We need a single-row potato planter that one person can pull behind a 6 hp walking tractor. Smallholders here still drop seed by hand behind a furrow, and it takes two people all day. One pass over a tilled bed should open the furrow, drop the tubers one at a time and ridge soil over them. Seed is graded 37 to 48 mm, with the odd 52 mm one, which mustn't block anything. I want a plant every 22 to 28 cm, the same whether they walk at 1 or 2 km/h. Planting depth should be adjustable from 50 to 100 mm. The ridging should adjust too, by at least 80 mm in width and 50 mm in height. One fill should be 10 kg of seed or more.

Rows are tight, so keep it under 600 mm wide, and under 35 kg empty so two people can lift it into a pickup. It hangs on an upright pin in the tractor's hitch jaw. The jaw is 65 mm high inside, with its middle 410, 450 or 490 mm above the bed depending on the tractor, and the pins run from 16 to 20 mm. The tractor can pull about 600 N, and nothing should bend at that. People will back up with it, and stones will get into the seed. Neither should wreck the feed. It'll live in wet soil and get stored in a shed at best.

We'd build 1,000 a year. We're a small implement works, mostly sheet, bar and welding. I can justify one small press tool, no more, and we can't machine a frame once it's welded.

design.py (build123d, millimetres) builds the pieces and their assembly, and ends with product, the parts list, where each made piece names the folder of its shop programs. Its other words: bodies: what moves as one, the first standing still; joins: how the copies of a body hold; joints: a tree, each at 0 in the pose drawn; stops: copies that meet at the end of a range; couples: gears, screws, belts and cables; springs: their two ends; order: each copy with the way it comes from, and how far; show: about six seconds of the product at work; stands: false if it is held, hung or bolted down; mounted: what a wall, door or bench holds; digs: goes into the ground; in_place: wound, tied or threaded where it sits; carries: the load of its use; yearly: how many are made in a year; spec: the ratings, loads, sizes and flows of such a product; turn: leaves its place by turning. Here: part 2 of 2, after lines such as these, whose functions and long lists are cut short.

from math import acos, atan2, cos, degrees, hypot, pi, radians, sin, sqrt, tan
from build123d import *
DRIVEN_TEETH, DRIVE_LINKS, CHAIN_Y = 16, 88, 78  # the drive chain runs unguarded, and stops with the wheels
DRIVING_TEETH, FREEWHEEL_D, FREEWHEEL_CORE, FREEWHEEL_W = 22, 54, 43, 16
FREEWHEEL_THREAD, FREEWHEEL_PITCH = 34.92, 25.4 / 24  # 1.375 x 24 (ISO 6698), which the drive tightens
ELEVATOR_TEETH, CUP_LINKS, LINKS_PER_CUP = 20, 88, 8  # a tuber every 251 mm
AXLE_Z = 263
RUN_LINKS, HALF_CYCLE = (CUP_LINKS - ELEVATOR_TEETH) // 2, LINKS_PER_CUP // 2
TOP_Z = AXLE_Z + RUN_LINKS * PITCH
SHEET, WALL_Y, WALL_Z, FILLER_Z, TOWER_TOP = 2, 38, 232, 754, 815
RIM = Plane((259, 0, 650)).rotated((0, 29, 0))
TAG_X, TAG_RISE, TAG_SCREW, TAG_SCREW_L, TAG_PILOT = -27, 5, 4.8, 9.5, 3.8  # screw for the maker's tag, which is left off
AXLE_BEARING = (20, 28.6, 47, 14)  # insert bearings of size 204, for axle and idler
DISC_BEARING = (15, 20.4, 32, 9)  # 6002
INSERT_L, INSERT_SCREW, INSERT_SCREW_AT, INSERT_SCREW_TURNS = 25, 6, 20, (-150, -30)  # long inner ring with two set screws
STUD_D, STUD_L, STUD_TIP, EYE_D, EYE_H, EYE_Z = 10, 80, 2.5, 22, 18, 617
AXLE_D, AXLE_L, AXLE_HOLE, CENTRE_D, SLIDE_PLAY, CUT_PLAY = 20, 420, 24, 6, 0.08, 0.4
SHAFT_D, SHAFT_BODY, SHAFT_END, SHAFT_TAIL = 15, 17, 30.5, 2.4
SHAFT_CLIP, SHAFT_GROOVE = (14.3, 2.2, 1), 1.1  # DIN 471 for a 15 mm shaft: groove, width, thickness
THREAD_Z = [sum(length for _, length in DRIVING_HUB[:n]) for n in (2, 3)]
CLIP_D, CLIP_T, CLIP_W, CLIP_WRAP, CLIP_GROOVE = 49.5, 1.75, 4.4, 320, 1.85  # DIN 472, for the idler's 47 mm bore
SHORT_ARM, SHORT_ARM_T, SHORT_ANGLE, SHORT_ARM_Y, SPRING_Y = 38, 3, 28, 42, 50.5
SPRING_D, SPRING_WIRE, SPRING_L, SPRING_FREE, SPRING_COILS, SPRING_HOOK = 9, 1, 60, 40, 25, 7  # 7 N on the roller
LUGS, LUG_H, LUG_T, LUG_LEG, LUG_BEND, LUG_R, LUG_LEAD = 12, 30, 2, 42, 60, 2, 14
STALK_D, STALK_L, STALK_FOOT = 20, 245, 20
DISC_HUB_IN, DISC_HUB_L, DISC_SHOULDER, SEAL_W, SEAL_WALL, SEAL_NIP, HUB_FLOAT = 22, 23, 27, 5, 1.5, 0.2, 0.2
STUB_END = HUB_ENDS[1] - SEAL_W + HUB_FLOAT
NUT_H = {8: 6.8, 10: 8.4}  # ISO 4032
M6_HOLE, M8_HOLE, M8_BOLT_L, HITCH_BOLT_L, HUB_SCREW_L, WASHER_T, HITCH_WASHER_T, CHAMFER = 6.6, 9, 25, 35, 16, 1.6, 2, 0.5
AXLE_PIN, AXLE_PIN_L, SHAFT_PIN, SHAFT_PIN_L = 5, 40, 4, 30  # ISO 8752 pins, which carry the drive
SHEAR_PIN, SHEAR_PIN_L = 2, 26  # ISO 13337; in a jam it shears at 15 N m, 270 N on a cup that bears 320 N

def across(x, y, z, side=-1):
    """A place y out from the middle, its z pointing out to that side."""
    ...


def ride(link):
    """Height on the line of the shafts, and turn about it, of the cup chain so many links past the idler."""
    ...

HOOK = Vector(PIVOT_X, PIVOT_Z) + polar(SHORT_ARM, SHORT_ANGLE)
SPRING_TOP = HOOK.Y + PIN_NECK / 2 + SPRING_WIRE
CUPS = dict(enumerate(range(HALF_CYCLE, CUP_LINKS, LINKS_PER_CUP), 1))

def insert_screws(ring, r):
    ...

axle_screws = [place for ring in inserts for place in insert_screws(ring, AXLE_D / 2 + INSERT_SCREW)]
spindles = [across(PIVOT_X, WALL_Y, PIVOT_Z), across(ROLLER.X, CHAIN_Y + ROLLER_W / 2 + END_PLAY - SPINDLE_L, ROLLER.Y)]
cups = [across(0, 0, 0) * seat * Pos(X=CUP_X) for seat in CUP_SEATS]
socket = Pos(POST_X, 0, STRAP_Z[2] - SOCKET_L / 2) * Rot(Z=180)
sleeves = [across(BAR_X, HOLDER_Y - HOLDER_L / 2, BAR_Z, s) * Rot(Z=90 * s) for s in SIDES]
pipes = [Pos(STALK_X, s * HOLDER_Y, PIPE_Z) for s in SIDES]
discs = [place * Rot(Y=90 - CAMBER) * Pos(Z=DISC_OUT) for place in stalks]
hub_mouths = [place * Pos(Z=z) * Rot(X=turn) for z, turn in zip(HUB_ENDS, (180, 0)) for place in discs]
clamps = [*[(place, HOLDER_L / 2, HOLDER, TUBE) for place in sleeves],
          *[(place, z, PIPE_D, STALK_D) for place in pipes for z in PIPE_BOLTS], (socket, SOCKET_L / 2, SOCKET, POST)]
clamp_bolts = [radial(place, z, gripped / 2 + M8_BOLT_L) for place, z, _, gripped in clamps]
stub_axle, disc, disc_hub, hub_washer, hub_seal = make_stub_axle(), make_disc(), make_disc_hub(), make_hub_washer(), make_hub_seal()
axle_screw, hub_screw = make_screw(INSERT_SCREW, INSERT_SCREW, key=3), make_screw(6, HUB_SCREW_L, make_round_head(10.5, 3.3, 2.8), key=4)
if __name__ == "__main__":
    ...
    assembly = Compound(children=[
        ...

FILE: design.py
        *[place * Pos(Z=STUB_END) * hub_washer for place in discs],  # Hub washer
        *[place * Pos(Z=STUB_END + SEAL_W) * hub_screw for place in discs],  # Hub screw
    ])


def made(names, finish, material="mild steel S235", **words):
    return {name: {"folder": name.lower().replace(" ", "_"), "material": material, "finish": finish, **words} for name in names.split(", ")}

def bought(names, what, finish="steel", material="steel", **words):
    return {name: {"bought": what, "material": material, "finish": finish, **words} for name in names.split(", ")}


def rings(name):
    return f"{name} bearing outer, {name} bearing inner"


def thread(male, d, pitch, start, end):
    return {"male": male, "d": d, "pitch": pitch, "from": start, "to": end}


def copies(names, *numbers):
    return [f"{name}-{n}" for name in names.split(", ") for n in numbers or [1]]

def welds(base, others):
    return [[other, base, "weld"] for other in others]


def put(names, way=None, travel=60, n=(1,)):
    """One step for each name: its copies n come from that way."""
    return [{"put": copies(name, *n), **({"from": way, "travel": travel} if way else {})} for name in names.split(", ")]


def put_together(names, way, travel, n=1):
    return {"put": copies(names, n), "from": way, "travel": travel}


def unit(name, steps, way, travel):
    return [{"group": name, "steps": steps}, {"put": ["@" + name], "from": way, "travel": travel}]


def joint(name, kind, on, place, **words):
    return {"name": name, "type": kind, "on": on, "moves": name, "at": place.position, "axis": out(place), **words}


def carried(n, links):
    """How far cup n goes along its run and round a sprocket while the chain goes on by so many links."""
    rise, turn = (round(b - a, 3) for a, b in zip(ride(CUPS[n]), ride(CUPS[n] + links)))
    return {"slide": rise, "turn": turn}


def cup_range(n):
    back, on = carried(n, -HALF_CYCLE), carried(n, HALF_CYCLE)
    return {way: sorted((back[way], on[way])) for way in on if back[way] != on[way]}


def cup_moves(n, links):
    ways = cup_range(n)
    return {f"cup {n}.{way}" if len(ways) > 1 else f"cup {n}": carried(n, links)[way] for way in ways}

def cup_joint(n):
    """The endless chain carries each cup through one feed cycle, to where the cup ahead began its own."""
    ways, z = cup_range(n), ride(CUPS[n])[0]
    if "turn" not in ways:
        return joint(f"cup {n}", "slide", "frame", Pos(Z=z), range=ways["slide"])
    if "slide" not in ways:
        return joint(f"cup {n}", "hinge", "frame", across(0, 0, z), range=ways["turn"])
    to_sprocket = min((link - CUPS[n] for link in (RUN_LINKS, CUP_LINKS / 2, CUP_LINKS / 2 + RUN_LINKS)), key=abs)
    return joint(f"cup {n}", "turn-slide", "frame", Pos(Z=z), about=NEAR, range=ways, after=cup_moves(n, to_sprocket))


def cup_steps(n):
    place = cups[n - 1]
    steps = [*put("Cup link", n=[n]), *put("Cup ring", place.x_axis.direction, 10, [n]), *put("Cup bow", -place.y_axis.direction, 10, (2 * n - 1, 2 * n))]
    if ride(CUPS[n])[1] % 180:
        return unit(f"cup {n}", steps, place.x_axis.direction, 100)
    return unit(f"cup {n}", steps, UP, TOWER_TOP - place.position.Z)


def planting(cycles, step=2):
    for cycle in range(cycles):
        for links in range(-HALF_CYCLE if cycle else step, HALF_CYCLE + 1, step):
            turn = 360 * (cycle * LINKS_PER_CUP + links) / ELEVATOR_TEETH * DRIVEN_TEETH / DRIVING_TEETH
            feed = {name: value for n in CUPS for name, value in cup_moves(n, links).items()}
            yield {"move": {"wheels": turn, "disc 1": turn, "disc 2": -turn, **feed}, "seconds": 0.25 if links > -HALF_CYCLE else 0.01, "steady": True}


def out(place):
    return place.z_axis.direction


UP, DOWN, FRONT, REAR, NEAR, FAR = (0, 0, 1), (0, 0, -1), (-1, 0, 0), (1, 0, 0), (0, -1, 0), (0, 1, 0)
PAIR = {1: NEAR, 2: FAR}
WHEEL_LUGS = {n: range(LUGS * (n - 1) + 1, LUGS * n + 1) for n in PAIR}
PIPE_CLAMPS = {n: (2 * n + 1, 2 * n + 2) for n in PAIR}
OPENER_RANGE, SPREAD_RANGE, HEIGHT_RANGE, ANGLE_RANGE, SWING, LOOSE = (-70, 39.6), (-3, 44), (0, 122.7), (-180, 180), 49.6, 360
CLEAR_SPREAD = 25  # from here outward a disc rises past the crossbar's end
INSERT_THREADS = [thread(False, INSERT_SCREW, 1, a.position, b.position)
                  for a, b in zip(insert_screws(Location(), AXLE_D / 2), insert_screws(Location(), AXLE_BEARING[1] / 2))]
NUT_THREADS = [thread(False, 8, 1.25, (0, 0, 0), (0, 0, NUT_H[8]))]
FLANGE_UNIT, IDLER_UNIT = "self-aligning sealed flange ball bearing unit SBLF204", "sealed insert ball bearing CSB204, cylindrical outside"
FREEWHEEL = f"screw-on bicycle freewheel, {DRIVING_TEETH} teeth, for 1/2 x 1/8 inch chain"
BLUE, BLACK = "#0a62e0 paint", "#1e1624 paint"
product = {
    "name": "Cup-chain potato planter",
    "yearly": 1000,
    "pieces": {
        **made("Chute, Strap, Side plate, Filler plate, Edge bar, Divider, Throat guard, Rim, "
               "Hitch plate, Take up eye, Carrier, Pivot pin, Spring pin", BLUE),
        **made("Rail, Brace, Crossbar, Opener socket", BLUE, "structural steel S355"),
        **made("Hopper, Collar", BLUE, "steel DC01"),
        **made("Cheek, Cross plate, Hitch tongue, Hitch sleeve, Wheel hub, Lug, Pivot sleeve, Short arm, Spindle, Disc hub", BLACK),
        **made("Wheel web, Hoop, Long arm, Cup ring, Cup bow, Opener post, Opener shank, Shoe, Holder sleeve, Holder socket, Stalk, Stub axle",
               BLACK, "structural steel S355"),
        **made("Point, Disc", BLACK, "wear steel 450 HB"),
        **made("Hub washer", "zinc steel"),
        # Hubs and sprockets are phosphated and oiled
        **made("Driven hub, Top hub, Idler hub", "blackened steel"),
        **made("Driving hub", "blackened steel", threads=[thread(True, FREEWHEEL_THREAD, FREEWHEEL_PITCH, *[(0, 0, z) for z in THREAD_Z])]),
        **made("Driven sprocket, Elevator sprocket, Idler sprocket", "blackened steel", "wear steel 450 HB"),  # cut from the discs' plate
        **made("Axle", "zinc steel", "steel C45"), **made("Top shaft", BLUE, "steel C45"),
        **made("Roller", "white plastic", "acetal (POM)"),
        **made("Spring", "zinc steel", "spring steel"),
        **bought("Axle housing", FLANGE_UNIT, "dark grey paint", "cast iron"), **bought("Axle bearing inner", FLANGE_UNIT, threads=INSERT_THREADS),
        **bought("Idler bearing outer", IDLER_UNIT), **bought("Idler bearing inner", IDLER_UNIT, threads=INSERT_THREADS),
        **bought(rings("Top"), "sealed ball bearing 6902-2RS"), **bought(rings("Disc"), "sealed ball bearing 6002-2RS"),
        **bought("Hub seal", f"rotary shaft seal {STALK_D} x {DISC_BEARING[2]} x {SEAL_W}", "black rubber", "rubber NBR"),
        **bought("Driving sprocket", FREEWHEEL, "blackened steel"),
        **bought("Freewheel core", FREEWHEEL, "blackened steel", threads=[thread(False, FREEWHEEL_THREAD, FREEWHEEL_PITCH, (0, 0, 0), (0, 0, FREEWHEEL_W))]),
        **bought("Drive chain", f"roller chain 1/2 x 1/8 inch, {DRIVE_LINKS} links, with a spare offset link", "blackened steel", grams=330),
        # Made to order: every eighth link has a saddle on its pins, drawn as a piece of its own
        **bought("Cup chain, Cup link", f"roller chain 1/2 x 1/8 inch, {CUP_LINKS} links, with {len(CUPS)} weld-on attachment links", "blackened steel"),
        "Hitch bolt": {"bought": f"ISO4017 M10x{HITCH_BOLT_L}"}, "Hitch washer": {"bought": "ISO7089 M10"}, "Hitch nut": {"bought": "ISO7040 M10"},
        "Flange bolt": {"bought": f"ISO4017 M8x{M8_BOLT_L}"}, "Flange washer": {"bought": "ISO7089 M8"}, "Flange nut": {"bought": "ISO7040 M8"},
        **bought("Take up stud", f"cone-point set screw DIN 914 M{STUD_D} x {STUD_L}", "zinc steel",
                 threads=[thread(True, STUD_D, 1.5, (0, 0, 0), (0, 0, (STUD_D - STUD_TIP) / 2 - STUD_L))]),
        "Take up nut": {"bought": "ISO4032 M10"}, "Tag screw": {"bought": f"TAPPING {TAG_SCREW}x{TAG_SCREW_L}"},
        "Axle set screw": {"bought": f"ISO4026 M{INSERT_SCREW}x{INSERT_SCREW}"},  # they come with their bearings
        **bought("Axle pin", f"slotted spring pin ISO 8752 {AXLE_PIN} x {AXLE_PIN_L}", "zinc steel", "spring steel"),
        **bought("Shaft pin", f"slotted spring pin ISO 8752 {SHAFT_PIN} x {SHAFT_PIN_L}", "zinc steel", "spring steel"),
        **bought("Shear pin", f"light slotted spring pin ISO 13337 {SHEAR_PIN} x {SHEAR_PIN_L}", "zinc steel", "spring steel"),
        # Welded nuts are painted with their weldments
        **bought("Holder nut", "unplated hexagon nut M8, to weld to the holder", BLACK, grams=5, threads=NUT_THREADS),
        **bought("Opener nut", "unplated hexagon nut M8, to weld to the opener", BLUE, grams=5, threads=NUT_THREADS),
        "Set bolt": {"bought": f"ISO4017 M8x{M8_BOLT_L} with locking patch"}, "Hub screw": {"bought": f"ISO7380 M6x{HUB_SCREW_L} with locking patch"},
        "End bolt": {"bought": "ISO4017 M6x12 with locking patch"}, "End washer": {"bought": "ISO7089 M6"},
        **bought("Circlip", f"internal circlip DIN 472 {AXLE_BEARING[2]} x {CLIP_T}", "blackened steel", "spring steel", flexible=True),
        **bought("Shaft clip", f"external circlip DIN 471 {SHAFT_D} x {SHAFT_CLIP[2]}", "blackened steel", "spring steel", flexible=True),
    },
    "bodies": {
        # Both chains run with their sprockets, but are drawn standing with the frame
        "frame": ["Chute-1"],
        "wheels": copies("Axle, Driving hub, Freewheel core, Shear pin, Idler bearing inner") + copies("Axle set screw", *range(1, len(axle_screws) + 1))
        + copies("Axle bearing inner, Axle pin, Wheel hub, Wheel web", 1, 2) + copies("Hoop", 1, 2, 3, 4) + copies("Lug", *WHEEL_LUGS[1], *WHEEL_LUGS[2]),
        "freewheel": ["Driving sprocket-1"],
        "top shaft": copies("Top shaft, Shaft clip, Top hub, Driven hub, Driven sprocket, Elevator sprocket") + copies("Top bearing inner, Shaft pin", 1, 2),
        "idler": copies("Idler hub, Idler sprocket, Idler bearing outer, Circlip"),
        "tensioner": copies("Pivot sleeve, Long arm, Short arm, Spindle") + copies("Spring pin, End washer, End bolt", 2),
        "roller": ["Roller-1"],
        "opener": copies("Opener post, Opener shank, Shoe, Point"),
        **{f"holder {n}": copies("Holder sleeve, Holder socket", n) + copies("Holder nut", n, *PIPE_CLAMPS[n]) for n in PAIR},
        **{f"stalk {n}": copies("Stalk, Stub axle, Hub washer, Hub screw", n) + copies("Disc bearing inner", n, n + 2) for n in PAIR},
        **{f"disc {n}": copies("Disc, Disc hub", n) + copies("Disc bearing outer, Hub seal", n, n + 2) for n in PAIR},
        **{f"cup {n}": copies("Cup link, Cup ring", n) + copies("Cup bow", 2 * n - 1, 2 * n) for n in CUPS},
        **{f"bolt {n}": copies("Set bolt", n) for n in range(1, len(clamps) + 1)},
    },
    "joins": [
        *welds("Chute-1", copies("Strap", 1, 2, 3) + copies("Side plate, Filler plate", 1, 2)),
        *welds("Hitch plate-1", copies("Strap", 1, 2)),
        *welds("Opener socket-1", ["Strap-3", "Opener nut-1"]),
        *welds("Hopper-1", copies("Throat guard, Rim")),
        *welds("Rim-1", ["Collar-1"]),
        *welds("Cross plate-1", copies("Cheek", 1, 2) + ["Hitch tongue-1"]),
        *welds("Hitch tongue-1", ["Hitch sleeve-1"]),
        *welds("Driven hub-1", ["Driven sprocket-1"]),
        *welds("Top hub-1", ["Elevator sprocket-1"]),
        *welds("Idler hub-1", ["Idler sprocket-1"]),
        *welds("Side plate-1", copies("Pivot pin, Spring pin")),
        *welds("Pivot sleeve-1", copies("Long arm, Short arm")),
        *welds("Long arm-1", ["Spindle-1"]),
        *welds("Short arm-1", ["Spring pin-2"]),
        *welds("Opener shank-1", copies("Opener post, Shoe")),
        *welds("Shoe-1", ["Point-1"]),
        *[[f"Axle pin-{n}", other, "press"] for n in PAIR for other in (f"Wheel hub-{n}", "Axle-1")],
        *[["Shear pin-1", other, "press"] for other in copies("Driving hub, Axle")],
        ["Idler bearing outer-1", "Idler hub-1", "press"],
        *[[f"Shaft pin-{n}", other, "press"] for n, on in enumerate(["Driven hub-1", "Top hub-1"], 1) for other in (on, "Top shaft-1")],
        *[join for n in CUPS for join in welds(f"Cup ring-{n}", [f"Cup link-{n}", *copies("Cup bow", 2 * n - 1, 2 * n)])],
        *[join for n in PAIR for join in (
            *welds(f"Side plate-{n}", copies("Divider, Throat guard, Hopper") + copies("Filler plate, Edge bar, Rail, Take up eye", n)),
            *welds(f"Rail-{n}", copies("Brace, Crossbar")),
            *welds(f"Wheel web-{n}", [f"Wheel hub-{n}", f"Hoop-{2 * n - 1}"]),
            *welds(f"Hoop-{2 * n - 1}", copies("Lug", *WHEEL_LUGS[n])),
            *welds(f"Hoop-{2 * n}", copies("Lug", *WHEEL_LUGS[n])),
            *welds(f"Holder sleeve-{n}", copies("Holder socket, Holder nut", n)),
            *welds(f"Holder socket-{n}", copies("Holder nut", *PIPE_CLAMPS[n])),
            *welds(f"Stalk-{n}", [f"Stub axle-{n}"]),
            *welds(f"Disc-{n}", [f"Disc hub-{n}"]),
            *[[pressed, f"Disc hub-{n}", "press"] for pressed in copies("Disc bearing outer, Hub seal", n, n + 2)],
            [f"Top bearing inner-{n}", "Top shaft-1", "press"])],
    ],
    # The take-up lets the top shaft down 5 mm to join the cup chain, and lifts it 10 mm; from 5 mm on, the drive chain takes its offset link
    # The take-up has no joint, nor has the hitch head, which bolts on at three heights
    "joints": [
        joint("wheels", "hinge", "frame", across(0, 0, AXLE_Z)),
        # Its pawls hold it when the planter goes forward, and click over when it backs
        joint("freewheel", "hinge", "wheels", across(0, CHAIN_Y, AXLE_Z), holds_by=copies("Freewheel core, Driving sprocket")),
        joint("top shaft", "hinge", "frame", across(0, 0, TOP_Z)),
        joint("idler", "hinge", "frame", across(0, 0, AXLE_Z)),  # its bearing's inner ring turns with the axle
        # The chain takes every cup all the way round; here each has a joint of its own, not coupled, for one cup's pitch
        *map(cup_joint, CUPS),
        # As the drive chain wears, the spring draws the arm up to 20 degrees below 0, with 6 N still left
        joint("tensioner", "hinge", "frame", spindles[0], range=[0, SWING]),
        joint("roller", "hinge", "tensioner", spindles[1]),
        # The point runs 13 to 123 mm under the hoops
        joint("opener", "slide", "frame", socket, range=OPENER_RANGE, comes_out=True, after={"bolt 7": LOOSE}, holds_by=["Set bolt-7", "Opener post-1"]),
        *[joint(f"holder {n}", "slide", "frame", sleeves[n - 1], range=SPREAD_RANGE, comes_out=True, after={f"bolt {n}": LOOSE},
                holds_by=[f"Set bolt-{n}", "Crossbar-1"]) for n in PAIR],
        # The discs run from 125 mm under the hoops up to their level. Two bolts hold each stalk, of which one is named
        *[joint(f"stalk {n}", "turn-slide", f"holder {n}", pipes[n - 1], range={"slide": HEIGHT_RANGE, "turn": ANGLE_RANGE}, comes_out=True,
                after={**{f"bolt {k}": LOOSE for k in (n, *PIPE_CLAMPS[n])}, f"holder {n}": CLEAR_SPREAD},
                holds_by=[f"Set bolt-{PIPE_CLAMPS[n][0]}", f"Stalk-{n}"]) for n in PAIR],
        *[joint(f"disc {n}", "hinge", f"stalk {n}", discs[n - 1]) for n in PAIR],
        *[joint(f"bolt {n}", "screw", on, clamp_bolts[n - 1], range=[0, 9 * LOOSE], pitch=1.25, comes_out=True)
          for n, on in enumerate(["holder 1", "holder 2", "holder 1", "holder 1", "holder 2", "holder 2", "frame"], 1)],
    ],
    "stops": [
        {"joint": "opener", "at": OPENER_RANGE[1], "between": ["Opener shank-1", "Opener socket-1"]},
        {"joint": "tensioner", "at": 0, "between": ["Roller-1", "Drive chain-1"]},
        {"joint": "tensioner", "at": SWING, "between": ["Roller-1", "Hopper-1"]},
        *[{"joint": f"holder {n}", "at": SPREAD_RANGE[0], "between": copies("Holder sleeve, Rail", n)} for n in PAIR],
        *[{"joint": f"stalk {n}.slide", "at": HEIGHT_RANGE[1], "between": copies("Stub axle, Holder socket", n)} for n in PAIR],
    ],
    "couples": [
        {"follows": "top shaft", "drive": "wheels", "between": ["Driven sprocket-1", "Driving sprocket-1"], "belt": "Drive chain-1"},
        {"follows": "idler", "drive": "top shaft", "between": ["Idler sprocket-1", "Elevator sprocket-1"], "belt": "Cup chain-1"},
        {"follows": "roller", "drive": "wheels", "between": ["Roller-1", "Driving sprocket-1"], "belt": "Drive chain-1", "crossed": True},
    ],
    "springs": [{"copy": "Spring-1", "from": ["frame", [HOOK.X, -SPRING_Y, SPRING_TOP - SPRING_L]], "to": ["tensioner", [HOOK.X, -SPRING_Y, SPRING_TOP]]}],
    "order": [
        *put("Chute"), *put("Strap", UP, 550, (1, 2, 3)), *put("Side plate, Filler plate", REAR, n=PAIR),
        *put("Divider, Throat guard, Hopper", REAR, 150), *put("Rim", out(RIM.location)), *put("Collar", UP),
        *put("Hitch plate, Opener socket, Opener nut", FRONT),
        *[step for n, way in PAIR.items() for step in put("Edge bar, Rail, Take up eye", way, n=[n])],
        *put("Brace", DOWN), *put("Crossbar", REAR), *put("Pivot pin, Spring pin, Tag screw", NEAR),
        *[step for n, way in PAIR.items() for bolts in [(2 * n - 1, 2 * n)] for step in (
            *put("Flange bolt", -Vector(way), 28, bolts), put_together("Axle housing, Axle bearing inner", way, 40, n),
            *put("Flange washer, Flange nut", way, 30, bolts))],
        *unit("idler", [*put("Idler hub"), *put("Idler sprocket", NEAR), put_together(rings("Idler"), NEAR, 40), *put("Circlip", NEAR, 20)], DOWN, 150),
        *put("Axle", NEAR, 300), *[step for n, place in enumerate(axle_screws, 1) for step in put("Axle set screw", out(place), 8, [n])],
        *unit("driving", [*put("Driving hub"), put_together("Freewheel core, Driving sprocket", NEAR, 40)], NEAR, 180), *put("Shear pin", FRONT),
        *unit("head", [*put("Top hub"), *put("Elevator sprocket", NEAR)], UP, 200), *put("Top shaft", NEAR, 180), *put("Shaft pin", REAR, n=[2]),
        *[step for n, way in PAIR.items() for step in (
            *unit(f"carrier {n}", [*put("Carrier", n=[n]), put_together(rings("Top"), way, 20, n)], way, 60),
            *put("Take up nut", way, n=[n]), *put("Take up stud", DOWN, 100, [n]), *put("Take up nut", DOWN, 30, [n + 2]))],
        *put("Shaft clip", FAR, 20), *unit("driven", [*put("Driven hub"), *put("Driven sprocket", FAR)], NEAR, 60), *put("Shaft pin", FRONT),
        # The cups are welded to the chain on the bench and go in with it; a joining link closes each chain
        {"put": ["Cup chain-1"], "in_place": "threaded"},
        *[step for n in sorted(CUPS, key=lambda n: cups[n - 1].position.Z) for step in cup_steps(n)],
        *unit("tensioner", [*put("Pivot sleeve"), *put("Short arm, Long arm, Spindle", NEAR), *put("Spring pin", NEAR, n=[2]), *put("Roller", NEAR),
                            *put("End washer, End bolt", NEAR, n=[2])], NEAR, 60),
        *put("End washer, End bolt, Spring", NEAR), {"put": ["Drive chain-1"], "in_place": "threaded"},
        *[step for n, way in PAIR.items() for step in (
            *unit(f"wheel {n}", [*put("Wheel hub", n=[n]), *put("Wheel web", way, n=[n]), *put("Hoop", way, n=[2 * n - 1]),
                                 *put("Lug", way, n=WHEEL_LUGS[n]), *put("Hoop", way, n=[2 * n])], way, 120),
            *put("Axle pin", FRONT, n=[n]))],
        *unit("opener", [*put("Opener shank"), *put("Opener post", UP), *put("Shoe", FRONT), *put("Point", DOWN)], DOWN, 130), *put("Set bolt", FRONT, n=[7]),
        *[step for n, way in PAIR.items() for axis in [out(discs[n - 1])] for step in (
            *unit(f"holder {n}", [*put("Holder sleeve", n=[n]), *put("Holder socket", REAR, n=[n]), *put("Holder nut", DOWN, n=[n]),
                                  *put("Holder nut", REAR, n=PIPE_CLAMPS[n])], way, 100),
            *put("Set bolt", DOWN, n=[n]),
            *unit(f"stalk {n}", [*put("Stalk", n=[n]), *put("Stub axle", axis, n=[n])], DOWN, 110), *put("Set bolt", REAR, n=PIPE_CLAMPS[n]),
            *unit(f"disc {n}", [*put("Disc", n=[n]), *put("Disc hub", axis, n=[n]), *[
                step for k in (n, n + 2) for mouth in [out(hub_mouths[k - 1])]
                for step in (put_together(rings("Disc"), mouth, 30, k), *put("Hub seal", mouth, 20, [k]))]], axis, 60),
            *put("Hub washer, Hub screw", axis, n=[n]))],
        *unit("hitch", [*put("Cross plate"), *put("Cheek", REAR, n=PAIR), *put("Hitch tongue, Hitch sleeve", FRONT)], FRONT, 60),
        *put("Hitch bolt", FAR, n=PAIR), *put("Hitch washer, Hitch nut", NEAR, n=PAIR),
    ],
    "show": [{"move": {"bolt 7": LOOSE}, "seconds": 0.4}, {"move": {"opener": -40}, "seconds": 0.7}, {"move": {"bolt 7": 0}, "seconds": 0.4}, *planting(5)],
    "carries": [{"on": ["Hopper-1"], "newtons": 150}],
    "spec": {"grams": 30000,
             "loads": [{"on": "Shoe-1", "newtons": 400, "way": REAR}, {"joint": "wheels", "newton_metres": 10},
                       *[{"on": f"Disc-{n}", "newtons": 200, "way": out(discs[n - 1])} for n in PAIR]]},
    "stands": False,
    "mounted": ["Hitch sleeve-1"],  # it swivels on the tractor's pin, and at work the wheels carry the weight
    "digs": copies("Shoe, Point") + copies("Disc", 1, 2),
}
